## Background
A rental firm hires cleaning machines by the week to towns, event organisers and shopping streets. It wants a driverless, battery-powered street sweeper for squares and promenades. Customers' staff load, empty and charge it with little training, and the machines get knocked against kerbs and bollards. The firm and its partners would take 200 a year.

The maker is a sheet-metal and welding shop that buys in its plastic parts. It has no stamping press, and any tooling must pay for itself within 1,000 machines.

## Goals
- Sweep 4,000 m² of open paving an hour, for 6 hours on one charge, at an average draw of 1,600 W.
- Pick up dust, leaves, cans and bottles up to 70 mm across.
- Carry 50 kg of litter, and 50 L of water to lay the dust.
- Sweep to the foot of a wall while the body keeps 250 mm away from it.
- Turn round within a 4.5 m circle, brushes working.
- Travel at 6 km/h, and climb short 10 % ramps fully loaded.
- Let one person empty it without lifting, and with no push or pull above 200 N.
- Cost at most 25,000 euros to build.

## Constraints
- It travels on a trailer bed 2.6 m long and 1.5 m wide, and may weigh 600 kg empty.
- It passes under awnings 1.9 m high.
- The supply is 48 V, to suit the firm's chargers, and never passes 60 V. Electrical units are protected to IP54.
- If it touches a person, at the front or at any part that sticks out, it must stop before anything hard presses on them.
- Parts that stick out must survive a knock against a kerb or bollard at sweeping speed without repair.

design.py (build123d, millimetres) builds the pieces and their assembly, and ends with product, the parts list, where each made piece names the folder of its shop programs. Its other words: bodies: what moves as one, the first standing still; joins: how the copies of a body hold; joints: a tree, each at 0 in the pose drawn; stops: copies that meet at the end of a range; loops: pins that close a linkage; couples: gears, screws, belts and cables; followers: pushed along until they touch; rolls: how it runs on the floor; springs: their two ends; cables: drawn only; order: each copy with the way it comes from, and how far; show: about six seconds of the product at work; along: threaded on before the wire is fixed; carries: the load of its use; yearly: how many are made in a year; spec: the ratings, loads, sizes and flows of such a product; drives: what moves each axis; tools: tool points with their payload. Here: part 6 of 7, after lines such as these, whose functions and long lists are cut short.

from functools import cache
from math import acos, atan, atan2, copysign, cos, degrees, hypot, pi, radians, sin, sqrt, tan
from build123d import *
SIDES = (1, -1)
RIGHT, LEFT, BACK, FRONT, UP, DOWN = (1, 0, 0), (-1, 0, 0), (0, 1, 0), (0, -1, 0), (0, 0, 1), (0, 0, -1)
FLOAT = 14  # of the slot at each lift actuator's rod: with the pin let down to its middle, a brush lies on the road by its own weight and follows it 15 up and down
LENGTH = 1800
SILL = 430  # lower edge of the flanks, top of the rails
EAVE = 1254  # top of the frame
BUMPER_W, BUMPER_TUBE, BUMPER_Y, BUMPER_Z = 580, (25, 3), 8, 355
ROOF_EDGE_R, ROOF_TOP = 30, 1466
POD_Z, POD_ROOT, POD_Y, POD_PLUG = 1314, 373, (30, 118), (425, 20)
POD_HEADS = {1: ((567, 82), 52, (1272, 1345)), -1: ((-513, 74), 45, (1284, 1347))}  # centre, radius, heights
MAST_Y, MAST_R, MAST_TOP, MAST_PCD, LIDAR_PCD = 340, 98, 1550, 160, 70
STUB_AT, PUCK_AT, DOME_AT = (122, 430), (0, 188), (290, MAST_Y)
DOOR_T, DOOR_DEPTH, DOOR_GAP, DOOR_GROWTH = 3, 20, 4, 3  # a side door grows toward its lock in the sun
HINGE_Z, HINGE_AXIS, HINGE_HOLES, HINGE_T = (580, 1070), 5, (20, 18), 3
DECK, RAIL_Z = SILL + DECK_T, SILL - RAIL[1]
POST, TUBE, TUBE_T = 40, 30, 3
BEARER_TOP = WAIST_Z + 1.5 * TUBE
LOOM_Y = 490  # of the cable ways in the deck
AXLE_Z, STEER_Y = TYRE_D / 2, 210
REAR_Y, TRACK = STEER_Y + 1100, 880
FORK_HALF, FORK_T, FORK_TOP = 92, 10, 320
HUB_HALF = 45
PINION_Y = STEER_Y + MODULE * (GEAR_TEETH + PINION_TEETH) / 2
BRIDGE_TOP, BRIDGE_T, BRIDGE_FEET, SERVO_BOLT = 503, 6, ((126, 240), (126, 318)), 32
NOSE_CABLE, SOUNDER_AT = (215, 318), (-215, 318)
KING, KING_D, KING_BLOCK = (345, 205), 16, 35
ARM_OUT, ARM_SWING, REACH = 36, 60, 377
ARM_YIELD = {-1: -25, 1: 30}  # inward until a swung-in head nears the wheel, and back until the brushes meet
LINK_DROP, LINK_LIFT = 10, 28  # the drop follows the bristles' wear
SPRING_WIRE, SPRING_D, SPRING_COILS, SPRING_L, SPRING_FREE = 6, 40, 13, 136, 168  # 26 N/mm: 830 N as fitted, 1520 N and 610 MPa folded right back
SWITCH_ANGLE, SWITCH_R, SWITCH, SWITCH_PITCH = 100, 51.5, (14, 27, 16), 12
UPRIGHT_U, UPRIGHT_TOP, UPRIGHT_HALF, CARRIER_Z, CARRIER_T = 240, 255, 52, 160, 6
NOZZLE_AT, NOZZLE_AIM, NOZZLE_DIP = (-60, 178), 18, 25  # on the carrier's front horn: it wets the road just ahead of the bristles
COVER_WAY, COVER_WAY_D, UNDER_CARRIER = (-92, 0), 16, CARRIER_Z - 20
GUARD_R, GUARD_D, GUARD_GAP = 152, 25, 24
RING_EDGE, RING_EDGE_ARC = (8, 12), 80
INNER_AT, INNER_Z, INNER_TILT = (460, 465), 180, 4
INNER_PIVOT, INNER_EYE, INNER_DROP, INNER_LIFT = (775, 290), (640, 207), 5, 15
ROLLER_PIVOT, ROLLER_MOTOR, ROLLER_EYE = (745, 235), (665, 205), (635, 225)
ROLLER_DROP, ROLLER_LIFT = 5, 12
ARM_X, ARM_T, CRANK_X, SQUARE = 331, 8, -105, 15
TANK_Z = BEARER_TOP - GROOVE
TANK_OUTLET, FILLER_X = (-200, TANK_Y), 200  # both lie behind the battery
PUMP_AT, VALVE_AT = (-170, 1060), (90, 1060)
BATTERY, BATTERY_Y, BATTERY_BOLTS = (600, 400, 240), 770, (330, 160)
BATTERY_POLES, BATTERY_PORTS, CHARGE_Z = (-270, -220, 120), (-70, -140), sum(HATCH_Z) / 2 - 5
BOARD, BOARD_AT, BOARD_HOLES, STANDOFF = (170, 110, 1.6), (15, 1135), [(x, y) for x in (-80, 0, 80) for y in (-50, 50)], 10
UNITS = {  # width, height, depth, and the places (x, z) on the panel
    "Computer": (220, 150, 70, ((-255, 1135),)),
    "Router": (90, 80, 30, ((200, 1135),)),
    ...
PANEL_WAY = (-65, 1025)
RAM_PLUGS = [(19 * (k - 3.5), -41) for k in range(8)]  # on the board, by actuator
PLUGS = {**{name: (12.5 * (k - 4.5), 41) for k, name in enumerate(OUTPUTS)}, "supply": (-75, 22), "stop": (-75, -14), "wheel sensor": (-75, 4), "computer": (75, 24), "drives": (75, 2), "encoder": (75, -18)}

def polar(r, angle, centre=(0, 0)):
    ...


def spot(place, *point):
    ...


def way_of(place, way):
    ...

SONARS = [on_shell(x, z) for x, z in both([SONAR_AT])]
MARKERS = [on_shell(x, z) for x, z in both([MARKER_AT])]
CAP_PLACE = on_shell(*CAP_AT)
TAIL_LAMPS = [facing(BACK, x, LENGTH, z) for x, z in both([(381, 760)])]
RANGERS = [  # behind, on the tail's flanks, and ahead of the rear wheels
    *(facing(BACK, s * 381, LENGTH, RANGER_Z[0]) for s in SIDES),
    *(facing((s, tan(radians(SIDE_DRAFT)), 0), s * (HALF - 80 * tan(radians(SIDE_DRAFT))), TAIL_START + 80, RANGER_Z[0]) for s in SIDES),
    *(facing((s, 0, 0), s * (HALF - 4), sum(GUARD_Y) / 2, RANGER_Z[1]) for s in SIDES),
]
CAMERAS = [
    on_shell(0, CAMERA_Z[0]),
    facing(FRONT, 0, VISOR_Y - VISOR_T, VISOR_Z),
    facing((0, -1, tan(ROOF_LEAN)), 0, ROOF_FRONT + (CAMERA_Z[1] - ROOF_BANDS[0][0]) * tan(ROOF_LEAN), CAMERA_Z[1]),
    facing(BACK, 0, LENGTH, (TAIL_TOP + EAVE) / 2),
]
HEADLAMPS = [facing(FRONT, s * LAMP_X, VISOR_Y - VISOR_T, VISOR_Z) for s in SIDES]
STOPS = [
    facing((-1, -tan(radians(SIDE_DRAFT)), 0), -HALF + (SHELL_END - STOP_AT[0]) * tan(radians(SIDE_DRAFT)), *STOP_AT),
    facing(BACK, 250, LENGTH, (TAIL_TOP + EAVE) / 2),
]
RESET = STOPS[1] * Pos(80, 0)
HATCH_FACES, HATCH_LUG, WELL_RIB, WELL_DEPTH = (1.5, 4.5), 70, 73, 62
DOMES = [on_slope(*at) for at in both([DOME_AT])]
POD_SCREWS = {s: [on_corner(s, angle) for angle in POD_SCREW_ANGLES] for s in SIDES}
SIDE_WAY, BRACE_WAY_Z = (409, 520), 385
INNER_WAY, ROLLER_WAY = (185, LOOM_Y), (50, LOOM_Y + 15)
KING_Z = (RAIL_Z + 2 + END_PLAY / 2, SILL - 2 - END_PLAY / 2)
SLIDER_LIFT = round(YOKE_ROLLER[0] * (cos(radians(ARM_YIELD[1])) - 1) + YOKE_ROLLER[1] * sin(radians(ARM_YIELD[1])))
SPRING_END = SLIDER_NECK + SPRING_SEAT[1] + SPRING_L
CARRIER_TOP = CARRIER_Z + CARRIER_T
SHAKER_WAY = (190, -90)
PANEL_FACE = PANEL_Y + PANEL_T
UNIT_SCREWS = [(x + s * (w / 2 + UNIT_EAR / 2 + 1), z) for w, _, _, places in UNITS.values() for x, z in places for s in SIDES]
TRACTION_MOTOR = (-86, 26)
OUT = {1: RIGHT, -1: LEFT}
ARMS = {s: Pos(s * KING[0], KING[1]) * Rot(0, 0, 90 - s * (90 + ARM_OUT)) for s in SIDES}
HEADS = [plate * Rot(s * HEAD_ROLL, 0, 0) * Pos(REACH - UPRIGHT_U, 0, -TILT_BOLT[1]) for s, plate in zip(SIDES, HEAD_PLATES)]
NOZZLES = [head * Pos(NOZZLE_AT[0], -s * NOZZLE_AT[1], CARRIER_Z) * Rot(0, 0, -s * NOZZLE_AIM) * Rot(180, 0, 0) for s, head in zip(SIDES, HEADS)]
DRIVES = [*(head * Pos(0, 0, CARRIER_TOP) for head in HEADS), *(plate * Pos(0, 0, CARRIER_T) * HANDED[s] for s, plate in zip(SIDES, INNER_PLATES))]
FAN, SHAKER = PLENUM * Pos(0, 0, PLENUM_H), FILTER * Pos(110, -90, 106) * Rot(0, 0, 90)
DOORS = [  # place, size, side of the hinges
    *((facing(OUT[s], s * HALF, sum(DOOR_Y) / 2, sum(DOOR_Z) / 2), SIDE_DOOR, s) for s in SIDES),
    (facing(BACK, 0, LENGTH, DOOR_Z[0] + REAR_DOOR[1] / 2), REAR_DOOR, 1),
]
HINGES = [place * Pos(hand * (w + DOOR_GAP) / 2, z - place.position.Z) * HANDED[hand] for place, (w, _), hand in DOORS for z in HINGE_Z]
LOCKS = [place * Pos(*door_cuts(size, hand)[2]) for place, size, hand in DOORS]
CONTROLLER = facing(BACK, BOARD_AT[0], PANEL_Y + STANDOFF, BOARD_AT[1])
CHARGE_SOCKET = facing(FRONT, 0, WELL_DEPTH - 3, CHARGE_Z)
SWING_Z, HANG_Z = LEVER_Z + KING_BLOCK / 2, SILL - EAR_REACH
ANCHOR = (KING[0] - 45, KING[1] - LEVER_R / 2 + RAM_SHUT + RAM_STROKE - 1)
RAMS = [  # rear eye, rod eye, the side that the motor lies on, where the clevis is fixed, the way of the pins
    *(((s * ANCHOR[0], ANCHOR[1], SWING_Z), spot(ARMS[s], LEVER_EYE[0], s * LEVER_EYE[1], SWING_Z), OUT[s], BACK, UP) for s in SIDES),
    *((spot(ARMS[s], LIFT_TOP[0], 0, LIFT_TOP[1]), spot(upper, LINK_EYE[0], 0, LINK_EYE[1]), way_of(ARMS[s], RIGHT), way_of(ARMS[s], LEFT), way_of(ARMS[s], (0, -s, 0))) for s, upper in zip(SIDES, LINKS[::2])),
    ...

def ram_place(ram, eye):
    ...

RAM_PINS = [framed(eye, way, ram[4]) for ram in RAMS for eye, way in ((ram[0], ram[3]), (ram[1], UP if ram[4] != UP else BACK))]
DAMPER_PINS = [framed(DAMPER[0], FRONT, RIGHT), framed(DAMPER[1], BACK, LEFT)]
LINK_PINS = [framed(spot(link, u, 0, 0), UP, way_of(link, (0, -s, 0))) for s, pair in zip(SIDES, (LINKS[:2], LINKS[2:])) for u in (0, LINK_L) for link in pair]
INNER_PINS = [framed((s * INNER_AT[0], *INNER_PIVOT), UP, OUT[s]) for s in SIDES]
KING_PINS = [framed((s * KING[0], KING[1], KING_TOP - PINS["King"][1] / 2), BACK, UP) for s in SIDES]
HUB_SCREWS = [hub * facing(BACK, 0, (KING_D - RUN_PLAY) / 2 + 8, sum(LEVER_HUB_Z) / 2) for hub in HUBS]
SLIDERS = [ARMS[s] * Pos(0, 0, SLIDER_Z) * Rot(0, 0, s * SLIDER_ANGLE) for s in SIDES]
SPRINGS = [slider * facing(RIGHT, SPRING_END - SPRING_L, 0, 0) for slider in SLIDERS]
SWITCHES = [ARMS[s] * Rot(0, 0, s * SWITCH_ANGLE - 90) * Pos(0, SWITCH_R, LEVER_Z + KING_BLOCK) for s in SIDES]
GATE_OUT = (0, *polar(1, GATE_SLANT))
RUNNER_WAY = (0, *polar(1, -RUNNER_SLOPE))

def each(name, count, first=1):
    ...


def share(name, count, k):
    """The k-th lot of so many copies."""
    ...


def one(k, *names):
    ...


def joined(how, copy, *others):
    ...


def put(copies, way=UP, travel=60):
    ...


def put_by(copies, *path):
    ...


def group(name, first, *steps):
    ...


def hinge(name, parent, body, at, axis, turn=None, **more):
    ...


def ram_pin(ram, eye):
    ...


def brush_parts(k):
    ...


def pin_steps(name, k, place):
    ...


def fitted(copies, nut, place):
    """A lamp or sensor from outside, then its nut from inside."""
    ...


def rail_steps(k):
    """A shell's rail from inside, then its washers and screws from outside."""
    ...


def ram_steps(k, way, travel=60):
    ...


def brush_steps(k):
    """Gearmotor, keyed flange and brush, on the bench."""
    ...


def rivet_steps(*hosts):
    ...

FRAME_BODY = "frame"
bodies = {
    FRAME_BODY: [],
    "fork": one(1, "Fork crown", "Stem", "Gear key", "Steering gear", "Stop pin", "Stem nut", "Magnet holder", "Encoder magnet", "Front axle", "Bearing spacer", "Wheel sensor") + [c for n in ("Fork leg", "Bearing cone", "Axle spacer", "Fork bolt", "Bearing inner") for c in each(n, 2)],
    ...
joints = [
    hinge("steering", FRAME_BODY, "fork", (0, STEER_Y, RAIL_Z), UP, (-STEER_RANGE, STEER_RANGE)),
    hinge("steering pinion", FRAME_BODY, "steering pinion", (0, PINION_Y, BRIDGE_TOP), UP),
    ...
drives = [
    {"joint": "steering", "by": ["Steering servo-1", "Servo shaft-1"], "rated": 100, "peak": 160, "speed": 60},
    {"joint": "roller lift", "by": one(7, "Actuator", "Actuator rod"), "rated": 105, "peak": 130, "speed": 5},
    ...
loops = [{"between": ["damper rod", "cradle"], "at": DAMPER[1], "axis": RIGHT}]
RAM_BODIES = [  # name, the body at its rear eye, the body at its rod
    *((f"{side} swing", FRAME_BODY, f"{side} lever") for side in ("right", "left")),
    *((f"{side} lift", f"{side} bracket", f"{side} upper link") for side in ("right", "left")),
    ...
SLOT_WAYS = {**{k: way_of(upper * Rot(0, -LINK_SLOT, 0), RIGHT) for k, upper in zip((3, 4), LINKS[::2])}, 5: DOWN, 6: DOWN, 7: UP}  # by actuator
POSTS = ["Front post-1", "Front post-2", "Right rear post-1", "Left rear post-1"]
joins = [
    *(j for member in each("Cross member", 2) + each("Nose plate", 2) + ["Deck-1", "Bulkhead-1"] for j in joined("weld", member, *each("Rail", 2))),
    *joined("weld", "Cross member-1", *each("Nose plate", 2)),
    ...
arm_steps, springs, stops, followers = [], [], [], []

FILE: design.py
for k, (s, side) in enumerate(zip(SIDES, ("right", "left")), 1):
    along, across, pins = way_of(ARMS[s], RIGHT), way_of(ARMS[s], BACK), 4 * k - 3
    drive_up, toward_arm = way_of(HEADS[k - 1], UP), way_of(HEADS[k - 1], LEFT)
    cheeks, levers, head_cheeks, inner_cheeks, bows = (share(name, 2, k) for name in ("Swing cheek", "Swing lever", "Head cheek", "Inner cheek", "Guard bow"))
    lever, slider, bracket, upper, lower, head, inner = (f"{side} {name}" for name in ("lever", "slider", "bracket", "upper link", "lower link", "head", "inner arm"))
    tailward, rollers, inner_box = way_of(SLIDERS[k - 1], RIGHT), share("Track roller", 2, k), one(k, "Inner boss", "Upper web", "Lower web")
    bodies |= {
        f"{side} rear wheel": one(k + 1, "Tyre", "Rim") + [f"Half shaft-{k}"] + share("Wheel bolt", 4, k + 1),
        lever: one(k, "Lever hub", "Hub screw", "King pin", "King clip", "Arm switch", "Spring post", "Spring cap", "Arm spring") + levers + share("Switch screw", 2, k) + share("Draw screw", 2, k) + ram_pin(k, 1),
        slider: one(k, "Slider", "Spring seat"),
        bracket: [*one(k, "King block", "Yoke", "Yoke bush"), *cheeks, *rollers, *share("Yoke screw", 2, k), f"Clevis-{k + 2}", *share("King bush", 2, k), *each("Link pin", 2, pins), *each("Link clip", 2, pins), *ram_pin(k + 2, 0)],
        upper: [f"Upper link-{k}", f"Link bush-{pins}", f"Link bush-{pins + 2}"],
        lower: [f"Link-{k}", f"Link bush-{pins + 1}", f"Link bush-{pins + 3}"],
        head: one(k, "Carrier", "Head plate", "Outer gearmotor", "Drive cover", "Cover grommet", "Nozzle", "Ring edge") + share("Tilt washer", 2, k) + share("Tilt bolt", 2, k)
        + bows + head_cheeks + share("Cover screw", 2, k) + share("Drive screw", 4, k) + each("Link pin", 2, pins + 2) + each("Link clip", 2, pins + 2),
        f"{side} outer brush": brush_parts(k),
        inner: one(k, "Inner plate", "Inner gearmotor", "Inner bush") + inner_cheeks + inner_box + share("Drive screw", 4, k + 2),
        f"{side} inner brush": brush_parts(k + 2),
    }
    lift_axis, eyes = way_of(ARMS[s], FRONT), [tuple(p.position) for p in LINK_PINS[pins - 1 : pins + 3]]
    joints += [
        hinge(f"{side} rear wheel", FRAME_BODY, f"{side} rear wheel", (s * TRACK / 2, REAR_Y, AXLE_Z), RIGHT),
        hinge(f"{side} swing", FRAME_BODY, lever, tuple(KING_PINS[k - 1].position), (0, 0, -s), (0, ARM_SWING)),
        hinge(f"{side} yield", lever, bracket, (s * KING[0], KING[1], sum(KING_Z) / 2), (0, 0, s), ARM_YIELD.values()),
        {"name": slider, "type": "slide", "on": lever, "moves": slider, "at": spot(SLIDERS[k - 1], SPRING_END / 2, 0, 0), "axis": tailward, "range": [0, SLIDER_LIFT]},
        hinge(f"{side} lift", bracket, upper, eyes[0], lift_axis, (-LINK_DROP, LINK_LIFT), after={f"{side} float.slide": 0}),
        hinge(lower, bracket, lower, eyes[1], lift_axis),
        hinge(head, upper, head, eyes[2], lift_axis),
        hinge(f"{side} outer brush", head, f"{side} outer brush", spot(DRIVES[k - 1], 0, 0, 0), way_of(DRIVES[k - 1], (0, 0, -s))),
        hinge(f"{side} inner lift", FRAME_BODY, inner, (s * INNER_AT[0], *INNER_PIVOT), LEFT, (-INNER_DROP, INNER_LIFT), after={f"{side} inner float.slide": 0}),
        hinge(f"{side} inner brush", inner, f"{side} inner brush", spot(DRIVES[k + 1], 0, 0, 0), way_of(DRIVES[k + 1], (0, 0, -s))),
    ]
    loops.append({"between": [lower, head], "at": eyes[3], "axis": lift_axis})
    springs.append({"copy": f"Arm spring-{k}", "from": [slider, spot(SPRINGS[k - 1], 0, 0, 0)], "to": [lever, spot(SPRINGS[k - 1], 0, 0, SPRING_L)]})
    followers.append({"joint": slider, "between": [f"Slider-{k}", *rollers], "toward": -1})
    stops += [{"joint": f"{side} yield", "at": at, "between": [cheek, levers[0]]} for at, cheek in ((ARM_YIELD[-1], cheeks[2 - k]), (ARM_YIELD[1], cheeks[k - 1]))]
    drives += [
        {"joint": f"{side} rear wheel", "by": ["Transaxle-1", f"Half shaft-{k}"], "rated": 38, "peak": 110, "speed": 820, "brake": True, "with": f"{'left' if s > 0 else 'right'} rear wheel"},
        {"joint": f"{side} swing", "by": one(k, "Actuator", "Actuator rod"), "rated": 41, "peak": 50, "speed": 14},
        {"joint": f"{side} lift", "by": one(k + 2, "Actuator", "Actuator rod"), "rated": 58, "peak": 70, "speed": 10},
        {"joint": f"{side} inner lift", "by": one(k + 4, "Actuator", "Actuator rod"), "rated": 130, "peak": 160, "speed": 5},
        {"joint": f"{side} outer brush", "by": one(k, "Outer gearmotor", "Outer shaft"), "rated": 16, "peak": 24, "speed": 600},
        {"joint": f"{side} inner brush", "by": one(k, "Inner gearmotor", "Inner shaft"), "rated": 6.5, "peak": 14, "speed": 600},
    ]
    joins += [
        *joined("weld", f"Axle leg-{k}", *one(k, "Rail", "Axle foot")),
        *joined("weld", f"Anchor-{k}", f"Clevis-{k}"),
        *(j for tube in one(k, "Waist rail", "Top rail") for j in joined("weld", tube, POSTS[k - 1], POSTS[k + 1])),
        *joined("weld", f"King block-{k}", *cheeks),
        *joined("weld", f"Yoke-{k}", *cheeks),
        *joined("press", *one(k, "Yoke", "Yoke bush")),
        *joined("weld", f"Lever hub-{k}", *levers),
        *joined("weld", f"Spring post-{k}", *levers),
        *joined("weld", f"Hanger web-{k}", *share("Hanger", 2, k)),
        *joined("weld", f"Hanger brace-{k}", f"Rail-{k}", *share("Hanger", 2, k)),
        *joined("weld", f"Clevis-{k + 2}", *cheeks),
        *joined("weld", f"Head plate-{k}", *head_cheeks),
        *joined("weld", f"Carrier-{k}", *bows),
        *joined("weld", *bows),
        *joined("glue", f"Ring edge-{k}", *bows),
        *(j for part in (f"Inner plate-{k}", *inner_box) for j in joined("weld", part, *inner_cheeks)),
        *joined("press", f"King block-{k}", *share("King bush", 2, k)),
        *(j for body in (upper, lower) for j in joined("press", *bodies[body][:3])),
        *joined("press", *one(k, "Inner bush", "Inner boss"), *inner_cheeks),
        *joined("press", f"Pivot plate-{k}", f"Pivot bush-{k}"),
        *joined("press", f"Bearing housing-{k}", f"Bearing outer-{k + 2}"),
    ]
    arm_steps += [
        group(
            inner, f"Inner plate-{k}", put(inner_cheeks[1]), *(put(part, RIGHT, 40) for part in inner_box), put(inner_cheeks[0], RIGHT, 40),
            put(f"Inner bush-{k}", OUT[-s], 40), *brush_steps(k + 2),
        ),
        *ram_steps(k + 4, DOWN)[:3],
        put(f"@{inner}", DOWN, 200),
        *pin_steps("Inner", k, INNER_PINS[k - 1]),
        *ram_steps(k + 4, DOWN)[3:],
        *(group(body, bodies[body][0], put(bodies[body][1:3], across, 40)) for body in (upper, lower)),
        group(f"{side} head plate", f"Head plate-{k}", put(head_cheeks, way_of(ARMS[s], LEFT), 20)),
        group(
            head, f"Carrier-{k}", *(put(bow, drive_up) for bow in bows), put(f"Nozzle-{k}", way_of(NOZZLES[k - 1], UP), 30), put(f"Cover grommet-{k}", drive_up, 10), *brush_steps(k),
            put(f"Drive cover-{k}", drive_up, 170), put(share("Cover screw", 2, k), drive_up, 15), put(f"Ring edge-{k}", way_of(HEADS[k - 1], RIGHT), 160),
            put(f"@{side} head plate", toward_arm, 30), put(share("Tilt washer", 2, k), toward_arm, 10), put(share("Tilt bolt", 2, k), toward_arm, 20),
        ),
        group(lever, f"Lever hub-{k}", put(levers[0], DOWN, 20), put(levers[1], UP, 20), put(f"Spring post-{k}", tailward, 20)),
        group(
            f"{side} arm", f"King block-{k}", put(cheeks, UP, 200), put(f"Clevis-{k + 2}", along, 30), put(f"Yoke-{k}", UP, 30), put(f"Yoke bush-{k}", UP, 15), put(rollers, UP, 20), put(share("Yoke screw", 2, k), UP, 30),
            put(f"King bush-{2 * k - 1}", DOWN, 25), put(f"King bush-{2 * k}", UP, 25), put(f"@{lower}", along, 50), put(f"@{upper}", along, 50), put(f"@{head}", along, 60),
            *(step for n in range(pins, pins + 4) for step in pin_steps("Link", n, LINK_PINS[n - 1])),
            *ram_steps(k + 2, way_of(ARMS[s], (1, 0, 0.6)), 80),
        ),
        put(f"@{lever}", UP, 160),
        put(f"@{side} arm", along, 300),
        *pin_steps("King", k, KING_PINS[k - 1]),
        put(f"Hub screw-{k}", way_of(HUB_SCREWS[k - 1], UP), 70),
        put(f"Arm switch-{k}", UP, 30),
        put(share("Switch screw", 2, k), UP, 25),
        put_by(one(k, "Actuator", "Actuator rod"), (-s * 60, 0, 0), (0, 0, 120)),
        *ram_steps(k, UP)[1:],
        put_by(f"Slider-{k}", way_of(SLIDERS[k - 1], (60, 0, 0)), (0, 0, 60)),
        *(put(part, tailward, 160) for part in one(k, "Spring seat", "Arm spring")),
        put(f"Spring cap-{k}", tailward, 40),
        put(share("Draw screw", 2, k), tailward, 55),
    ]

for k, ((name, rear, driven), ram) in enumerate(zip(RAM_BODIES, RAMS), 1):
    case, rod = f"{name} actuator", f"{name} rod"
    bodies |= {case: [f"Actuator-{k}"], rod: [f"Actuator rod-{k}"]}
    joints += [hinge(case, rear, case, ram[0], ram[4]), {"name": rod, "type": "slide", "on": case, "moves": rod, "at": ram[1], "axis": way_of(ram_place(ram, 0), RIGHT)}]
    if k in SLOT_WAYS:
        floating = name.replace("lift", "float")
        bodies[floating] = ram_pin(k, 1)
        joints.append({"name": floating, "type": "turn-slide", "on": driven, "moves": floating, "at": ram[1], "axis": SLOT_WAYS[k], "about": ram[4], "range": {"slide": [0, FLOAT]}, "holds_by": "load"})
        driven = floating
    loops.append({"between": [rod, driven], "at": ram[1], "axis": ram[4]})

door_steps = []
for k, (side, (place, (w, _), hand), catch) in enumerate(zip(("right", "left", "rear"), DOORS, ("Front post-1", "Front post-2", "Lock keeper-1")), 1):
    leaf, outward, inward = f"{side.title()} door-1", way_of(place, UP), way_of(place, DOWN)
    buffers = [f"Buffer-{k}"] if k < 3 else each("Buffer", 2, 3)
    rails, stiles = (share("Door rail", 2, k), share("Door stile", 2, k)) if k < 3 else ([], [])
    tapes = share("Long tape", 2, k + 1) + share("Short tape", 2, k) if rails else []
    bodies |= {
        f"{side} door": [leaf, f"Lock-{k}", f"Panel nut-{k + 2}", *buffers, *rails, *stiles, *tapes, *share("Hinge leaf", 2, k), *share("Hinge screw", 4, k + 3), *share("Hinge plate", 2, k)],
        f"{side} lock": one(k, "Lock handle", "Lock cam", "Cam washer", "Cam screw"),
    }
    joints += [
        hinge(f"{side} door", FRAME_BODY, f"{side} door", spot(HINGES[2 * k - 2], 0, 0, HINGE_AXIS), (0, 0, hand), (0, 160), after={f"{side} lock": 90}, holds_by=[f"Lock cam-{k}", catch]),
        hinge(f"{side} lock", f"{side} door", f"{side} lock", spot(LOCKS[k - 1], 0, 0, 0), way_of(place, (0, 0, hand)), (0, 90), holds_by=one(k, "Lock", "Lock handle")),
    ]
    joins += [*joined("glue", leaf, *buffers, *tapes), *([tape, tube, "glue"] for tape, tube in zip(tapes, rails + stiles)), *(j for rail in rails for j in joined("weld", rail, *stiles))]
    door_steps[:0] = [  # the rear door goes on first
        *([group(f"{side} door frame", rails, put(stiles, inward, 30), put(tapes, outward, 10))] if rails else []),
        group(
            f"{side} door", leaf, put(buffers, inward, 20), put(one(k, "Lock", "Lock handle"), outward), put(f"Panel nut-{k + 2}", inward, 50), *([put(f"@{side} door frame", inward, 50)] if rails else []),
            put(f"Lock cam-{k}", inward, 10), put(f"Cam washer-{k}", inward, 10), put(f"Cam screw-{k}", inward, 15),
            *(put(one(n, "Hinge", "Hinge leaf"), outward, 20) for n in (2 * k - 1, 2 * k)), put(share("Hinge plate", 2, k), inward, 25), put(share("Hinge screw", 4, k + 3), outward, 20),
        ),
        # The cam is hooked behind its catch, then the hinges are laid on.
        put_by(f"@{side} door", way_of(place, (30 * hand, 0, 0)), way_of(place, (0, 0, 120))) | {"turn": {"at": spot(place, -hand * (w / 2 + DOOR_GAP + DOOR_GROWTH * bool(rails)), 0, -POST), "axis": (0, 0, -hand), "angle": 3.5}},
        *([put_by(each("Hinge plate", 2, 7), (0, -15, 0), (0, 0, 40), (0, -300, 0), (-200, 0, 0))] if k == 3 else []),
        put(share("Hinge screw", 4, k), outward, 20),
    ]

order = [
    {"put": each("Rail", 2)},
    put(each("Cross member", 2), UP, 90),
    put("Nose plate-1", DOWN),
    put(each("Bumper stay", 2), UP, 90),
    put("Nose plate-2"),
    put("Bumper-1", FRONT, 30),
    put(each("Axle leg", 2), DOWN),
    put(each("Axle foot", 2), DOWN),
    put("Bulkhead-1", DOWN, 100),
    put(["Drive wall-1", "Idle wall-1"], DOWN, 380),
    put("Tunnel front-1", DOWN, 380),
    put("Deck-1"),
    *(put(each("Outrigger", 4)[k::2], OUT[s], 130) for k, s in enumerate(SIDES)),
    put(each("Hanger", 4) + each("Flap hanger", 2) + each("Clevis", 3, 5), DOWN),
    put(each("Hanger brace", 2), BACK, 30),
    put(each("Hanger web", 2), FRONT),
    put([*each("Anchor", 2), "Damper post-1"]),
    put("Clevis-8", BACK, 30),
    put(each("Clevis", 2), FRONT, 30),
    put(POSTS),
    put(each("Waist rail", 2), UP, 560),
    put(each("Bearer", 3)),
    put(each("Top rail", 2)),
    put(each("Roof bow", 3)),
    *rivet_steps("Deck-1", "Drive wall-1", "Idle wall-1", "Bulkhead-1", "Roof bow-1", *each("Rail", 2), *POSTS, *each("Bearer", 3)),
    put(each("Deck grommet", 2) + each("Loom grommet", 4) + each("Nose grommet", 2), UP, 15),
    put(each("Brace grommet", 2), FRONT, 15),
    put(each("Nose bush", 4)[::2], DOWN, 15),
    put(each("Nose bush", 4)[1::2] + each("Bridge dowel", 2), UP, 15),
    put("Mouth gasket-1", BACK, 30),
    put("End skirt-2", BACK, 20),
    put("End strip-2", BACK, 20),
    put(share("Skirt screw", 3, 4), BACK, 20),
    *(step for k, s in enumerate(SIDES, 1) for step in (put(one(k, "Runner", "Runner bar"), OUT[-s], 30), put(share("Runner screw", 3, k), OUT[-s], 40))),
    group("cradle", "Cradle tie-1", put(each("Cradle cheek", 2), BACK, 20), put("Clevis-9", FRONT, 30)),
    put("@cradle", RUNNER_WAY, 620),
    *(put(share("Cradle screw", 3, k), OUT[-s], 20) for k, s in enumerate(SIDES, 1)),
    put_by(["Transaxle-1", *each("Half shaft", 2)], (0, 0, -20), (0, 600, 0)),
    put(each("Axle bolt", 4), DOWN, 30),
    *(step for k, s in enumerate(SIDES, 2) for step in (put(one(k, "Tyre", "Rim"), OUT[s], 120), put(share("Wheel bolt", 4, k), OUT[s], 30))),
    group("steering head", "Steering head-1", put("Bearing cup-1", DOWN, 40), put("Bearing cup-2", UP, 30), put("Bearing cone-1", DOWN, 40), put("Stem seal-1", DOWN, 15)),
    put("@steering head", DOWN, 140),
    put(each("Head screw", 4), DOWN, 25),
    group(
        "front wheel", "Front hub-1", put(one(2, "Bearing outer", "Bearing inner"), LEFT, 20), put("Bearing spacer-1", RIGHT, 90), put(one(1, "Bearing outer", "Bearing inner"), RIGHT, 20),
        put("Pole ring-1", RIGHT, 20), put(one(1, "Tyre", "Rim"), LEFT, 110), put(each("Wheel bolt", 4), LEFT, 30), put("Front axle-1", RIGHT, 150), put("Axle spacer-2", LEFT), put("Axle spacer-1", RIGHT), put("Wheel sensor-1", RIGHT),
    ),
    group("fork", "Fork crown-1", put(each("Fork leg", 2), DOWN, 20), put("Stem-1", UP, 20), put("Magnet holder-1", UP, 15), put("Encoder magnet-1", UP, 10), put("@front wheel", DOWN, 200), put("Fork bolt-1", RIGHT, 30), put("Fork bolt-2", LEFT, 30)),
    put("@fork", DOWN, 180),
    put("Bearing cone-2"),
    put("Gear key-1", RIGHT, 10),
    group("steering gear", "Steering gear-1", put("Stop pin-1", UP, 30)),
    put("@steering gear"),
    put("Stem nut-1", UP, 20),
    group(
        "steering drive", "Steering bridge-1", put(["Steering servo-1", "Servo shaft-1"]), put(each("Servo screw", 4), UP, 25), put("Motor key-1", RIGHT, 8), put("Pinion-1", DOWN, 40),
        put("Motor washer-1", DOWN, 10), put("Motor end screw-1", DOWN, 25), put("Steering encoder-1", UP, 20), put(each("Encoder screw", 2), UP, 15),
    ),
    put_by("@steering drive", (0, 0, 45), (11, 0, 0), (0, -300, 0)),
    put(each("Bridge screw", 4), UP, 25),
    put("Gear guard-1", FRONT, 30),
    put("Gear guard-2", BACK, 30),
    put(each("Gear guard screw", 4), UP, 15),
    put("Sounder-1", DOWN, 30),
    group("cross shaft", "Cross shaft-1", put("Crank-1", RIGHT, 450), put("Crank-2", LEFT, 260)),
    put("@cross shaft", DOWN, 250),
    *(step for k, s in enumerate(SIDES, 1) for step in (group(f"pivot {k}", f"Pivot plate-{k}", put(f"Pivot bush-{k}", OUT[-s], 15)), put_by(f"@pivot {k}", (s * 30, 0, 0), (0, 0, -250)), put(share("Pivot bolt", 2, k), OUT[s], 30), put(share("Pivot nut", 2, k), OUT[-s], 20))),
    *ram_steps(7, FRONT),
    group(
        "flap", "Flap-1", put(each("Flap ear", 2), FRONT, 20), *rivet_steps("Flap-1"), put("End skirt-1", DOWN, 30), put("End strip-1", DOWN, 30), put(share("Skirt screw", 3, 3), FRONT, 20),
        *(put(one(k, "Flap hinge", "Flap hinge leaf"), FRONT, 20) for k in (1, 2)), put(each("Flap screw", 4, 5), FRONT, 15),
    ),
    put("@flap", FRONT),
    put(each("Flap screw", 4), FRONT, 15),
    *ram_steps(8, FRONT),
    put("Side skirt-1", RIGHT),
    put("Side strip-1", RIGHT),
    put(share("Skirt screw", 3, 1), RIGHT, 20),
    *(group(f"{name} bearing", f"Bearing housing-{k}", put(one(k + 2, "Bearing outer", "Bearing inner"), OUT[-s], 20)) for k, s, name in ((1, 1, "drive"), (2, -1, "idle"))),
    group(
        "drive arm", "Drive arm-1", put("@drive bearing", RIGHT, 20), put(share("Housing screw", 3, 1), RIGHT, 20), put(["Roller motor-1", "Roller motor shaft-1"], LEFT), put(each("Motor bolt", 4), RIGHT, 25),
        put("Motor key-2", BACK, 8), put("Motor pulley-1", RIGHT, 30), put("Motor washer-2", RIGHT, 10), put("Motor end screw-2", RIGHT, 25),
    ),
    put_by("@drive arm", (15, 0, 0), (0, 0, -280)),
    group("roller shaft", "Roller shaft-1", put("Drive pin-1", BACK)),
    put("@roller shaft", LEFT, 900),
    put("Key-5", BACK, 8),
    put("Roller pulley-1", RIGHT, 40),
    {"put": ["Belt-1"], "in_place": "wound"},  # an endless belt, laid on with the motor slid back
    put("Roller brush-1", LEFT, 800),
    put("Collar-1", LEFT),
    put("Collar screw-1", BACK, 12),
    group("roller door", "Roller door-1", *rivet_steps("Roller door-1"), put("Side skirt-2", LEFT), put("Side strip-2", LEFT), put(share("Skirt screw", 3, 2), LEFT, 20)),
    put_by("@roller door", (-10, 0, 0), (0, 0, -3), (-200, 0, 0)),
    put(each("Roller door screw", 3), LEFT, 20),
    group("idle arm", "Idle arm-1", put("@idle bearing", LEFT, 20), put(share("Housing screw", 3, 2), LEFT, 20)),
    put("@idle arm", LEFT),
    *(step for k, way in ((5, RIGHT), (6, LEFT), (7, RIGHT), (8, LEFT)) for step in (put(f"End washer-{k}", way, 10), put(f"End bolt-{k}", way, 25))),
    put(each("Cover post", 2), RIGHT, 15),
    put("Belt cover-1", RIGHT),
    put(each("Wide washer", 2, 9), RIGHT, 10),
    put(each("Belt cover screw", 2), RIGHT, 20),
    *arm_steps,
    *(group(f"side guard {k}", f"Side guard-{k}", put(f"Side sonar-{k + 4}", OUT[s], 40), put(f"Side sonar nut-{k + 4}", OUT[-s], 40)) for k, s in enumerate(SIDES, 1)),
    *(put(f"@side guard {k}", DOWN) for k in (1, 2)),
    put(each("Guard screw", 4), DOWN, 20),
    put_by("Battery-1", (0, 0, 12), (900, 0, 0)),
    *(put_by(share("Battery screw", 2, k), (0, 0, 25), (s * 200, 0, 0)) for k, s in enumerate(SIDES, 1)),
    put(["Damper-1", "Damper rod-1"]),
    *(step for k, place in enumerate(DAMPER_PINS, len(RAM_PINS) + 1) for step in pin_steps("Actuator", k, place)),
    put(["Pump-1", "Valve-1"]),
    put(each("Foot screw", 4), UP, 15),
    group("hood", "Hood-1", put(each("Latch post", 2), UP, 20), put(each("Filter stud", 4), DOWN, 25), put("Hood gasket-1", DOWN, 20)),
    put("@hood", UP, 100),
    put(each("Hood screw", 4), UP, 20),
    group("filter", "Filter-1", put("Shaker-1"), put(each("Shaker screw", 2), UP, 15)),
    put_by("@filter", (0, 0, 100), (0, 600, 0)),
    group("plenum", "Plenum-1", put("Plenum grommet-1", UP, 10), put(["Blower-1", "Impeller-1"]), put(each("Wide washer", 4, 5), DOWN, 10), put(each("Blower screw", 4), DOWN, 20)),
    put_by("@plenum", (0, 0, 170), (0, 500, 0)),
    put(each("Wide washer", 4), UP, 15),
    put(each("Filter nut", 4), UP, 20),
    group("board cover", "Board cover-1", put("Cover gasket-1", FRONT, 35)),
    group(
        "panel", "Panel-1", put(each("Standoff", 6) + each("Cover standoff", 4), FRONT, 15), *rivet_steps("Panel-1"), put("Panel grommet-1", BACK, 10),
        put([c for name, sizes in UNITS.items() for c in each(name, len(sizes[3]))], BACK), put(each("Unit screw", len(UNIT_SCREWS)), BACK, 15),
        put("Controller board-1", BACK, 20), put(each("Board screw", 6), BACK, 10), put("@board cover", BACK, 40), put(each("Lid post", 4), BACK, 12),
    ),
    put_by("@panel", (0, 130, 0), (0, 0, 800)),
    put_by(each("Panel screw", 4), (0, 130, 0), (0, 0, 800)),
    # The harness is laid and plugged in now.
    group("board lid", "Board lid-1", put("Cable seal-1", FRONT, 10)),
    put("@board lid", BACK, 40),
    put(each("Board cover screw", 4), BACK, 12),
    group("tank", "Tank-1", put("Filler cap-1", UP, 20), put("Tank grommet-1", DOWN, 15)),
    put_by("@tank", (0, 0, 80), (900, 0, 0)),
    *(put_by(strap, (0, 0, 12), (0, y, 0)) for strap, y in (("Tank strap-1", -110), ("Tank strap-2", 110))),
    put(each("Strap screw", 4), UP, 20),
    put_by("Strainer-1", (0, 0, -70), (-400, 0, 0)),
    group("mast", "Mast base-1", put(each("Mast insert", 4), DOWN, 12), put(one(1, "Lidar", "Lidar window", "Satellite antenna"), UP, 20), put(each("Lidar screw", 4), DOWN, 20)),
    group("mast post", "Mast post-1", put("Mast plate-1"), put("Mast foot-1", FRONT, 20)),
    *(group(f"{side} pod", f"{side.title()} pod tray-1", put(fitting, DOWN, 30), put(f"{side.title()} pod top-1", UP, 20)) for side, fitting in (("right", "Kerb sensor-1"), ("left", "Beacon-1"))),
    *(group(f"roof rail {k}", f"Roof rail-{k}", *rivet_steps(f"Roof rail-{k}"), put(f"Long tape-{k}", OUT[s], 10)) for k, s in enumerate(SIDES, 1)),

    group(
        "roof", "Roof-1", *(put(f"@roof rail {k}", OUT[-s], 30) for k, s in enumerate(SIDES, 1)), *fitted(one(2, "Camera", "Camera lens"), "Camera nut-3", CAMERAS[2]),
        put(["Stub antenna-1", "Puck antenna-1"], UP, 20), put(each("Antenna nut", 2), DOWN, 20), *(step for k in (1, 2) for step in fitted(f"Dome antenna-{k}", f"Antenna nut-{k + 2}", DOMES[k - 1])),
        put("@right pod", FRONT, 120), put("@left pod", FRONT, 120),
        *(put(f"Pod screw-{k}", way_of(place, DOWN), 25) for k, place in enumerate(POD_SCREWS[1] + POD_SCREWS[-1], 1)),
        put("@mast post", DOWN, 220), put("Mast grommet-1", UP, 20), put("@mast", UP, 30), put(each("Mast screw", 4), DOWN, 220),
    ),
    *(group(f"shell rail {k}", f"Shell rail-{k}", *rivet_steps(f"Shell rail-{k}")) for k in range(1, 5)),
    group("hatch", "Hatch-1", put("Hatch strike-1", BACK, 10)),
    group("charge well", "Charge well-1", *fitted("Charge socket-1", "Socket nut-1", CHARGE_SOCKET), put("Hatch magnet-1", UP, 10), put("@hatch", FRONT, 30), put("Hatch pin-1", RIGHT, 50), put("Hatch pin-2", LEFT, 50)),
    group(
        "front", "Front shell-1", *rail_steps(1), *rail_steps(2), put("@charge well", BACK), put(["Visor-1", "Number plate-1"], FRONT),
        *(put(one(k, "Headlamp", "Light ring", "Headlamp lens"), FRONT, 70) for k in (1, 2)), put("Cap-1", way_of(CAP_PLACE, UP)),
        *fitted(["Visor camera-1", "Visor lens-1"], "Camera nut-2", CAMERAS[1]), *fitted(one(1, "Camera", "Camera lens"), "Camera nut-1", CAMERAS[0]), *fitted("Stop button-1", "Panel nut-1", STOPS[0]),
        *(step for k in (1, 2) for step in fitted(*one(k, "Sonar", "Sonar nut"), SONARS[k - 1]) + fitted(one(k, "Marker lamp", "Marker bezel"), f"Lamp nut-{k}", MARKERS[k - 1])),
    ),
    put("@front", FRONT, 260),
    put(each("Shell screw", 6), BACK, 60),
    put("Contact strip-1", FRONT, 30),
    put("@roof", UP, 260),
    put(each("Roof screw", 6), DOWN, 50),
    put_by(each("Mast foot screw", 2), (0, -25, 0), (0, 0, -120), (600, 0, 0)),
    group(
        "rear", "Rear shell-1", *rail_steps(3), *rail_steps(4), put("Lock keeper-1", FRONT),
        *fitted(one(3, "Camera", "Camera lens"), "Camera nut-4", CAMERAS[3]), *fitted("Stop button-2", "Panel nut-2", STOPS[1]), *fitted("Reset button-1", "Panel nut-6", RESET),
        *(step for k in (1, 2) for step in fitted(f"Tail lamp-{k}", f"Lamp nut-{k + 2}", TAIL_LAMPS[k - 1])),
        *(step for k in range(1, 5) for step in fitted(*one(k, "Side sonar", "Side sonar nut"), RANGERS[k - 1])),
    ),
    put("@rear", BACK, 260),
    *(put_by(share("Shell screw", 3, k), (0, -60, 0), (s * 100, 0, 0)) for k, s in enumerate(SIDES, 3)),
    *(group(f"strike {k}", f"Latch strike-{k}", put(f"Hopper nut-{k + 4}", FRONT, 40), put(f"Hopper washer-{k + 4}", FRONT, 30)) for k in (1, 2)),
    *(
        group(f"wheel plate {k}", f"Wheel plate-{k}", *(put(each(name, 4)[k - 1 :: 2], OUT[s], 50) for name in ("Hopper axle", "Hopper wheel")), put(each("Hopper clip", 4)[k - 1 :: 2], (0, -s, 0), 25))
        for k, s in enumerate(SIDES, 1)
    ),
    group("tailgate", "Tailgate-1", put("Gate gasket-1", FRONT)),
    group(
        "hopper", "Hopper-1",
        *(step for k, s in enumerate(SIDES, 1) for step in (put(f"@wheel plate {k}", OUT[s], 30), put(share("Wheel plate washer", 4, k), OUT[-s], 10), put(share("Wheel plate screw", 4, k), OUT[-s], 20))),
        put("Hopper handle-1", BACK, 20), put(each("Handle bolt", 2), BACK, 25), put("@strike 1", BACK, 25), put("@strike 2", BACK, 25),
        *(put_by(each(name, 4)[k::2], (0, -300, 0), (-s * 120, 0, 0), (0, 0, 150)) for name in ("Hopper washer", "Hopper nut") for k, s in enumerate(SIDES)),
        put("@tailgate", GATE_OUT, 80), *(put(f"Latch knob-{k}", OUT[s], 25) for k, s in enumerate(SIDES, 3)),
    ),
    put("@hopper", BACK, 700),
    put(each("Hopper latch", 2), BACK, 60),
    put(each("Latch knob", 2), BACK, 60),
    *door_steps,
]

BEND = 3.6  # diameters
SKEW = 25  # a lead leaves its terminal straight for so far


def lead(d, *way, finish="black rubber"):
    """A cable through corners that are rounded; a body's name puts the corners after it on that body."""
    runs = [(FRAME_BODY, [])]
    for item in way:
        runs.append((item, [])) if isinstance(item, str) else runs[-1][1].append(Vector(item))
    through = []
    for body, points in (run for run in runs if run[1]):
        ways = [(b - a).normalized() for a, b in zip(points, points[1:])]
        marks = [(points[0], ways[0])]
        for corner, a, b in zip(points[1:], ways, ways[1:]):
            back = BEND * d * tan(radians(a.get_angle(b)) / 2)
            marks += [(corner - a * back, a), (corner + b * back, b)]
        through += [[body, [round(v, 1) for v in p], [round(v, 3) for v in t]] for p, t in [*marks, (points[-1], ways[-1])]]
    return {"d": d, "finish": finish, "through": through}


def terminal(name, side, k=0, across=0, out=20):
    """On a side of a unit on the panel: so far from that side's middle, and so far out from the panel."""
    w, h, deep, places = UNITS[name]
    x, z = places[k]
    if side == BACK:
        return (x, PANEL_FACE + deep, z + across)
    return (x + side[0] * w / 2 + abs(side[2]) * across, PANEL_FACE + out, z + side[2] * h / 2 + abs(side[0]) * across)


def leaving(point, **moves):
    """A point, then corners that each change one of x, y and z."""
    points = [tuple(point)]
    for axis, to in moves.items():
        points.append(tuple(to if name == axis else v for name, v in zip("xyz", points[-1])))
    return points


def plug(name):
    return spot(CONTROLLER, *(RAM_PLUGS[name - 1] if isinstance(name, int) else PLUGS[name]), BOARD[2])


def can_port(name, k, out):
    """A drive has two, one for each way of the line."""
    return terminal(name, BACK, k, 36 - 12 * out)


def into(place, depth, straight=2 * SKEW):
    """The last run to the back of a lamp or sensor."""
    return [spot(place, 0, 0, -depth - straight), spot(place, 0, 0, -depth)]


def jumper(d, first, second, finish="black rubber", **level):
    """Between two terminals, by way of one level."""
    return lead(d, *leaving(first, **level), *leaving(second, **level)[::-1], finish=finish)


def ram_lead(k, *way, front=False):
    ends = ((38, 0, 90), (38, 0, 53)) if front else ((-10, 0, 36), (22, 0, 36))
    return lead(5, *leaving(plug(k), y=442 + 6 * k, z=UNDER_PANEL), *way, f"{RAM_BODIES[k - 1][0]} actuator", *(spot(ram_place(RAMS[k - 1], 0), *p) for p in ends))


def front_lamp(name, *way):
    return lead(4, *leaving(plug(name), y=410, z=OVER_BOW), *((plug(name)[0] + copysign(45, way[-1][0]), y, OVER_BOW) for y in (375, 290)), *way)


def sensor_lead(k, *way):
    x = PANEL_WAY[0] + 8 * (k - 1.5)
    return lead(5, *leaving(terminal("Computer", RIGHT, across=-40 + 8 * k, out=55), x=x, z=PANEL_WAY[1], y=300), *way)


RED, BLUE, HOSE = "#b3261e plastic", "#2358a8 plastic", "#cfd6d8 plastic"
OVER_BOW, UNDER_PANEL, ON_BEARERS, UNDER_BEARERS, UNDER_DECK, DRIVER_LANE = EAVE + 8, 700, BEARER_TOP + 4, BEARER_TOP - TUBE - 4, BRACE_WAY_Z, 902
POLES, PORTS = ([(x, BATTERY_Y - BATTERY[1] / 2 - 16, DECK + BATTERY[2] - 60) for x in row] for row in (BATTERY_POLES, BATTERY_PORTS))
CAN_CHAIN = [("Brush driver", 3), ("Brush driver", 1), ("Roller driver", 0), ("Brush driver", 2), ("Brush driver", 0), ("Traction controller", 0)]
STEM_LOOP = [(*polar(83, a, (0, STEER_Y)), FORK_TOP + 7) for a in range(60, 361, 30)]  # slack round the stem, which winds up to 60 and opens to 130 in radius
TRACTION = (REAR_Y + TRACTION_MOTOR[0] - 10, AXLE_Z + TRACTION_MOTOR[1])


def axle_way(s):
    """Through the deck and on beneath it, so that the battery's way out stays free."""
    x, y = s * SIDE_WAY[0], SIDE_WAY[1] + 7
    return [(x, y, 560), (x, y, UNDER_DECK), (x, 1100, UNDER_DECK), (s * 350, 1125, 235), (s * 350, *TRACTION)]


# Supply rails
#   48 V, 100 A: battery, isolator, 125 A fuse; through the contactor and the fused distribution block to all drives.
#   24 V, 12 A: converter 1, through a 10 A fuse ahead of the contactor: controller board, computer, safety relay.
#   24 V, 8 A: from the board through a contact of the safety relay and back: the actuators' bridges.
#   12 V, 8 A: converter 2, through a 10 A fuse ahead of the contactor: router, and through the computer's ports lidar, cameras, sonars, kerb sensor and sounder.
#   The board makes 12 V, 0.5 A for steering encoder and wheel sensor, and 3.3 V for itself and the actuators' potentiometers.
# Drives. A CAN lead of its own (blue; a twisted pair and ground) runs from the board through brush drivers 4 and 2, the roller driver, brush drivers 3 and 1,
# the traction controller, the steering servo and the battery's BMS to the blower, which ends the line with 120 ohms; it carries every enable, set-point and reading.
#   Traction motor, 80 A peak: traction controller, 3 x 16 mm2. Its brake and encoder: the same controller, 8 x 0.5 mm2.
#   Roller motor, 40 A peak: roller driver, 3 x 6 mm2 with Hall cores.
#   Brush motors, 7.5 A peak: brush drivers 1 to 4, 3 x 1 mm2 with Hall cores.
#   Steering servo, 12 A peak, and blower, 7 A: their own drives, 2 x 1.5 mm2.
#   Eight actuators, 0.6 A in use and 2 A peak, started one after another: the board's H-bridges, 5 x 0.34 mm2 with the potentiometer.
#   Pump, valve, shaker and lamps: the board's low-side switches, each behind a resettable fuse of 0.5 to 2 A, 2 x 0.34 mm2.
# Inputs
#   Steering encoder: the board's CAN. Wheel sensor: a counter input of the board.
#   Battery: its BMS gives charge, current, cell temperatures and a warning before it cuts off, over CAN.
#   Both stop buttons: the safety relay. It drops the contactor and the traction controller's enable, so that the brake falls in, and cuts the actuators' rail, until the reset button in the tail is pressed.
#   The contact strip, the rings' edges and the arms' switches: other inputs of the safety relay. They take away only the traction controller's forward enable, on a lead of its own, and it brakes to a stand;
#   reverse at a creep, steering and actuators stay live, so the machine backs off or draws its arm in, and the enable returns when the input is clear.
#   The charge socket's interlock: the safety relay, which withholds both traction enables while a plug is in.
#   The computer reads the safety relay's state, and gives it a watchdog and its sensors' "way clear", 6 x 0.25 mm2. For towing, the brake has a hand release.
#   The two dome antennas: the computer's satellite receiver.
#   Side and rear sonars: the computer's bus ports, 4 x 0.25 mm2.
# No rail passes 60 V, and the frame carries no current. The charger stands outside; the battery's own protection guards its lead.
# Leads are tied to the frame every 200 mm and at each grommet; ties and plugs are left out
CABLES = [
    lead(10, *leaving(POLES[0], y=490), *leaving(terminal("Isolator", DOWN), z=UNDER_PANEL)[::-1], finish=RED),
    lead(10, *leaving(POLES[1], y=500), *leaving(terminal("Bus bar", DOWN, across=-40), z=UNDER_PANEL + 20)[::-1]),
    *(lead(10, terminal(a, RIGHT), terminal(b, LEFT), finish=RED) for a, b in (("Isolator", "Main fuse"), ("Main fuse", "Contactor"), ("Contactor", "Bus bar"))),
    *(lead(8, terminal("Bus bar", RIGHT, across=z), terminal("Traction controller", LEFT, across=z), finish=finish) for z, finish in ((10, RED), (-10, "black rubber"))),
    lead(12, *leaving(POLES[2], y=250), (0, 180, CHARGE_Z), (0, WELL_DEPTH + 33, CHARGE_Z), finish="#e8820e plastic"),
    *(jumper(6, terminal("Bus bar", UP, across=x, out=6 + 7 * k), terminal("Brush driver", DOWN, k, out=6 + 7 * k), z=DRIVER_LANE) for k, x in enumerate((40, -50, 25, -35))),
    jumper(7, terminal("Bus bar", UP, across=0, out=30), terminal("Roller driver", DOWN, out=38), z=DRIVER_LANE - 12),
    lead(5, terminal("Main fuse", DOWN), terminal("Control fuse", UP), finish=RED),
    jumper(5, terminal("Bus bar", BACK, across=-20), terminal("Control fuse", BACK, across=-8), y=470),
    *(jumper(5, terminal("Control fuse", BACK, across=8 * k), terminal("Converter", BACK, k, -30), y=436 - 16 * k) for k in range(2)),
    jumper(5, terminal("Converter", BACK, across=30), plug("supply"), y=432),
    jumper(5, terminal("Converter", BACK, across=10), terminal("Computer", BACK, across=-50), y=450),
    jumper(4, terminal("Converter", BACK, across=-10), terminal("Safety relay", BACK, across=-35), y=455),
    jumper(4, terminal("Converter", BACK, 1, 20), terminal("Computer", BACK, across=-30), y=445),
    jumper(4, terminal("Converter", BACK, 1), terminal("Router", BACK, across=-20), y=420),
    jumper(4, terminal("Safety relay", BACK, across=-20), terminal("Contactor", BACK), y=495),
    jumper(5, terminal("Safety relay", BACK), plug("stop"), y=460),
    jumper(4, plug("computer"), terminal("Computer", BACK, across=20), y=448),
    jumper(4, plug("drives"), can_port("Brush driver", 3, 0), BLUE, y=505),
    *(jumper(4, can_port(*a, 1), can_port(*b, 0), BLUE, y=y) for a, b, y in zip(CAN_CHAIN, CAN_CHAIN[1:], (420, 512, 425, 420, 470))),
    lead(4, *leaving(can_port(*CAN_CHAIN[-1], 1), y=470, z=UNDER_PANEL), (80, PINION_Y, BRIDGE_TOP + 165), (34, PINION_Y, BRIDGE_TOP + 165), finish=BLUE),
    lead(4, *leaving((-34, PINION_Y, BRIDGE_TOP + 165), x=PORTS[0][0]), *leaving(PORTS[0], y=480)[::-1], finish=BLUE),
    lead(4, *leaving(PORTS[1], y=525, z=UNDER_PANEL - 10), (-366, 540, ON_BEARERS), (-366, 1250, ON_BEARERS), *(spot(FAN, x, 0, 170) for x in (-130, -52)), finish=BLUE),
    jumper(4, terminal("Safety relay", BACK, across=-42), terminal("Traction controller", BACK, across=-15), y=485),
    jumper(4, terminal("Safety relay", BACK, across=-28), terminal("Traction controller", BACK, across=-25), y=500),
    jumper(5, terminal("Safety relay", BACK, across=-10), terminal("Computer", BACK, across=-10), y=480),
    lead(4, *leaving(terminal("Safety relay", BACK, across=10), y=455, z=UNDER_PANEL - 30), (150, 250, UNDER_PANEL - 30), *into(CHARGE_SOCKET * Pos(16, 0), 36)),
    lead(4, *leaving(terminal("Safety relay", BACK, across=40), y=465, z=UNDER_PANEL - 20), (120, 90, 600), (0, 80, 480), *leaving((0, BUMPER_Y - 6, BUMPER_Z), z=BUMPER_Z - 18, y=80)[::-1]),
    lead(4, *leaving(terminal("Computer", DOWN, across=80, out=60), z=UNDER_PANEL - 30), (*SOUNDER_AT, 600), (*SOUNDER_AT, RAIL_Z + 6)),
    jumper(5, terminal("Router", BACK, across=20), terminal("Computer", BACK, across=45), y=500, finish=BLUE),
    lead(14, *leaving(terminal("Traction controller", DOWN, across=50, out=40), z=UNDER_PANEL), *axle_way(1), (280, *TRACTION)),
    lead(7, *leaving(terminal("Traction controller", BACK), y=515), (-400, 530, UNDER_PANEL - 10), *axle_way(-1), (-125, *TRACTION)),
    lead(10, *leaving(terminal("Roller driver", BACK), y=515), *((ROLLER_WAY[0] + 2, ROLLER_WAY[1] + 2, z) for z in (UNDER_PANEL, RAIL_Z)), "roller arms", (80, *ROLLER_MOTOR), (ARM_X - 195, *ROLLER_MOTOR)),
    lead(7, *leaving(terminal("Bus bar", DOWN), z=740), (0, 420, BRIDGE_TOP + 165), (0, PINION_Y + 34, BRIDGE_TOP + 165)),
    lead(4, *leaving(plug("encoder"), y=436, z=UNDER_PANEL), (-60, 300, 620), (0, STEER_Y, 600), (0, STEER_Y, BRIDGE_TOP + 24)),
    lead(
        5, *leaving(plug("wheel sensor"), y=440, z=UNDER_PANEL), (*NOSE_CABLE, 600), (*NOSE_CABLE, FORK_TOP + 7), *STEM_LOOP[:4],
        "fork", *STEM_LOOP[7:10], (112, STEER_Y, FORK_TOP + 7), (112, STEER_Y, 55), (HUB_HALF + 14, STEER_Y, 70), (HUB_HALF + 14, STEER_Y, AXLE_Z - 36),
    ),
    lead(7, *leaving(terminal("Bus bar", BACK, across=-10), y=490), (366, 540, ON_BEARERS), (366, 1250, ON_BEARERS), *(spot(FAN, 0, y, z) for y, z in ((-130, 260), (0, 260), (0, 200)))),
    lead(4, *leaving(plug("shaker"), y=520, z=ON_BEARERS + 30), (355, 535, ON_BEARERS), (355, 1200, ON_BEARERS), spot(FAN, *SHAKER_WAY, 40), *(spot(SHAKER, 0, y, 23) for y in (110 - SHAKER_WAY[0], -22))),
    *(lead(4, *leaving(plug(name), y=526, z=UNDER_BEARERS), (x, y, UNDER_BEARERS), (x, y, DECK + d + 1)) for name, (x, y), d in (("pump", (PUMP_AT[0] + 50, PUMP_AT[1]), 70), ("valve", VALVE_AT, 40))),
    ram_lead(7, (CRANK_X, LOOM_Y, 600), (CRANK_X, LOOM_Y, HANG_Z + 5), front=True),
    ram_lead(8, *((ROLLER_WAY[0] - 4, ROLLER_WAY[1] - 4, z) for z in (600, RAIL_Z)), front=True),
    *(sensor_lead(k, *into(place, depth)) for k, (place, depth) in enumerate(((SONARS[1], 34), (CAMERAS[0], 38), (CAMERAS[1], 38), (SONARS[0], 34)))),
    lead(7, *leaving(terminal("Computer", UP, across=90, out=45), z=1310), *((0, MAST_Y - 45, z) for z in (1340, ROOF_TOP + 20)), (0, MAST_Y, MAST_TOP - 22), (0, MAST_Y, MAST_TOP)),
    lead(5, *leaving(terminal("Computer", UP, across=60, out=45), z=1290), *into(CAMERAS[2], 38)),
    lead(5, *leaving(terminal("Computer", UP, out=45), z=OVER_BOW, y=1600), *into(CAMERAS[3], 38)),
    *(lead(4, *leaving(terminal("Router", UP, across=x), z=1300), (*at, ROOF_TOP - 70), (*at, ROOF_TOP - 14)) for x, at in ((20, STUB_AT), (-20, PUCK_AT))),
    *(lead(4, *leaving(terminal("Computer", UP, across=x, out=45), z=1350), *into(dome, 14, SKEW)) for x, dome in zip((-30, -60), DOMES)),
    lead(5, *leaving(terminal("Safety relay", UP, out=25), z=OVER_BOW + 10, y=290), *into(STOPS[0], 36)),
    lead(5, *leaving(terminal("Safety relay", UP, out=60), z=OVER_BOW, y=1600), *into(STOPS[1], 36)),
    lead(4, *leaving(terminal("Safety relay", UP, across=-12, out=60), z=OVER_BOW, y=1600), *into(RESET, 36)),
    lead(10, *leaving((TANK_OUTLET[0], TANK_OUTLET[1] + 26, TANK_Z - 56), y=TANK_OUTLET[1] + 80), *((PUMP_AT[0] - x, PUMP_AT[1], z) for x, z in ((125, 600), (125, DECK + 36), (85, DECK + 36))), finish=HOSE),
    lead(10, (PUMP_AT[0] + 85, PUMP_AT[1], DECK + 21), (VALVE_AT[0] - 35, VALVE_AT[1], DECK + 21), finish=HOSE),
]
for k, (s, side) in enumerate(zip(SIDES, ("right", "left"))):
    arm = lambda *points: [spot(ARMS[s], u, s * v, z) for u, v, z in points]
    head = lambda *points: [spot(HEADS[k], u, s * v, z) for u, v, z in points]
    over_king = lambda x, z: (s * (KING[0] + x), KING[1] + 6, z)  # an arm's leads leave the frame here, so that its swing only twists them
    head_x, head_y = POD_HEADS[s][0]
    pod_way = [(s * POD_PLUG[0], y, POD_Z) for y in (150, 43)] + [(head_x, head_y - 12, z) for z in (POD_Z + 8, POD_HEADS[s][2][0] + 19 + s)]
    outlet = (VALVE_AT[0] - s * 14, VALVE_AT[1] + 20, DECK + 21)  # both hoses run up the left side
    tap = leaving(outlet, y=VALVE_AT[1] + 64 - 7 * s, x=7 * s - 372)
    tap += leaving(tap[-1], y=545, x=365)[1:] if s > 0 else leaving(tap[-1], y=520)[1:]
    CABLES += [
        lead(
            6, *leaving(terminal("Brush driver", BACK, k), y=440, z=UNDER_PANEL), (s * 400, 330, 600), over_king(8, 600),
            f"{side} bracket", *arm((35, 4, 530), (35, 4, 345), (100, 26, 345), (85, 45, 280)),
            f"{side} head", *head((-GUARD_R, 20, UNDER_CARRIER), (*COVER_WAY, UNDER_CARRIER), (*COVER_WAY, CARRIER_TOP + 30), (-66, 0, CARRIER_TOP + 30)),
        ),
        lead(4, *leaving(terminal("Safety relay", BACK, across=22 + 8 * k), y=475, z=UNDER_PANEL - 10 * k), (s * 330, 300, 620), over_king(-8, 620), f"{side} lever", *into(SWITCHES[k] * Rot(180, 0, 0), SWITCH[2], 40)),
        lead(
            4, *leaving(terminal("Safety relay", DOWN, across=-4 - 8 * k, out=72), z=UNDER_PANEL - 10 * k), (s * 375, 320, 590), over_king(14, 590),
            f"{side} bracket", *arm((35, 10, 530), (35, 10, 338), (85, 18, 338), (80, 32, 300)),
            f"{side} head", *head(*((*polar(GUARD_R + GUARD_D / 2 + 5, RING_EDGE_ARC + a), CARRIER_TOP + GUARD_D / 2) for a in range(75, -1, -15))),
        ),
        lead(4, *leaving(terminal("Computer", DOWN, across=-40 - 10 * k, out=60), z=1040, y=535), *((s * (SIDE_WAY[0] + 11), SIDE_WAY[1], z) for z in (UNDER_PANEL, UNDER_DECK - 12)), (s * (SIDE_WAY[0] + 4), 850, UNDER_DECK - 12), *into(RANGERS[k + 4], 32, SKEW)),
        lead(4, *leaving(terminal("Computer", DOWN, across=-60 - 10 * k, out=60), z=1040, y=545), *((s * 400, y, ON_BEARERS) for y in (560, 1560)), *into(RANGERS[k + 2], 32, 40)),
        lead(4, *into(RANGERS[k + 2] * Pos(0, -5), 32, 40)[::-1], *into(RANGERS[k], 32, 40)),
        lead(6, *leaving(terminal("Brush driver", BACK, k + 2), y=LOOM_Y), *((s * INNER_WAY[0], LOOM_Y, z) for z in (UNDER_PANEL, SILL - 20)), (s * (INNER_WAY[0] - 20), LOOM_Y, SILL - 40), f"{side} inner arm", *(spot(DRIVES[k + 2], u, 0, 31) for u in (-205, -175))),
        ram_lead(k + 1, *((s * (ANCHOR[0] + 40), 480, z) for z in (600, SWING_Z + 50))),
        ram_lead(k + 3, (s * 345, 330, 610), over_king(0, 610)),
        ram_lead(k + 5, *((s * SIDE_WAY[0], SIDE_WAY[1] - 8, z) for z in (600, SILL - 6)), front=True),
        front_lamp(f"{side} headlamp", *into(HEADLAMPS[k], 55)),
        front_lamp(f"{side} marker", (s * 410, 110, 950), *into(MARKERS[k], 14, SKEW)),
        lead(4, *leaving(plug(f"{side} tail lamp"), y=510, z=ON_BEARERS + 40), *((TAIL_LAMPS[k].position.X, y, ON_BEARERS) for y in (530, LENGTH - 14))),
        lead(4, *leaving(terminal("Computer", UP, across=30, out=45), z=OVER_BOW + 20, y=300), *pod_way) if s > 0 else front_lamp("beacon", *pod_way),
        lead(
            8, *tap, (tap[-1][0], 440, 580), (s * 355, 280, 580), over_king(0, 580), f"{side} bracket", *arm((35, -5, 530), (35, -5, 345), (100, -23, 335)),
            f"{side} head", *head((UPRIGHT_U - REACH - 30, -55, 240), (NOZZLE_AT[0], -NOZZLE_AT[1], 235), (NOZZLE_AT[0], -NOZZLE_AT[1], CARRIER_Z + 20)), finish=HOSE,
        ),
    ]

BRUSHES = [f"{side} {kind} brush" for side in ("right", "left") for kind in ("outer", "inner")]
LIFTS = {"right lift": LINK_LIFT, "left lift": LINK_LIFT, "right inner lift": INNER_LIFT, "left inner lift": INNER_LIFT, "roller lift": ROLLER_LIFT}
SWINGS = {"right swing": ARM_SWING, "left swing": ARM_SWING}
FLOATING, HANGING = ({lift.replace("lift", "float.slide"): at for lift in LIFTS} for at in (FLOAT / 2, 0))


def sweeping(turns):
    return {**dict.fromkeys(BRUSHES, 360 * turns), "roller": 1080 * turns, "fan": 2160 * turns}
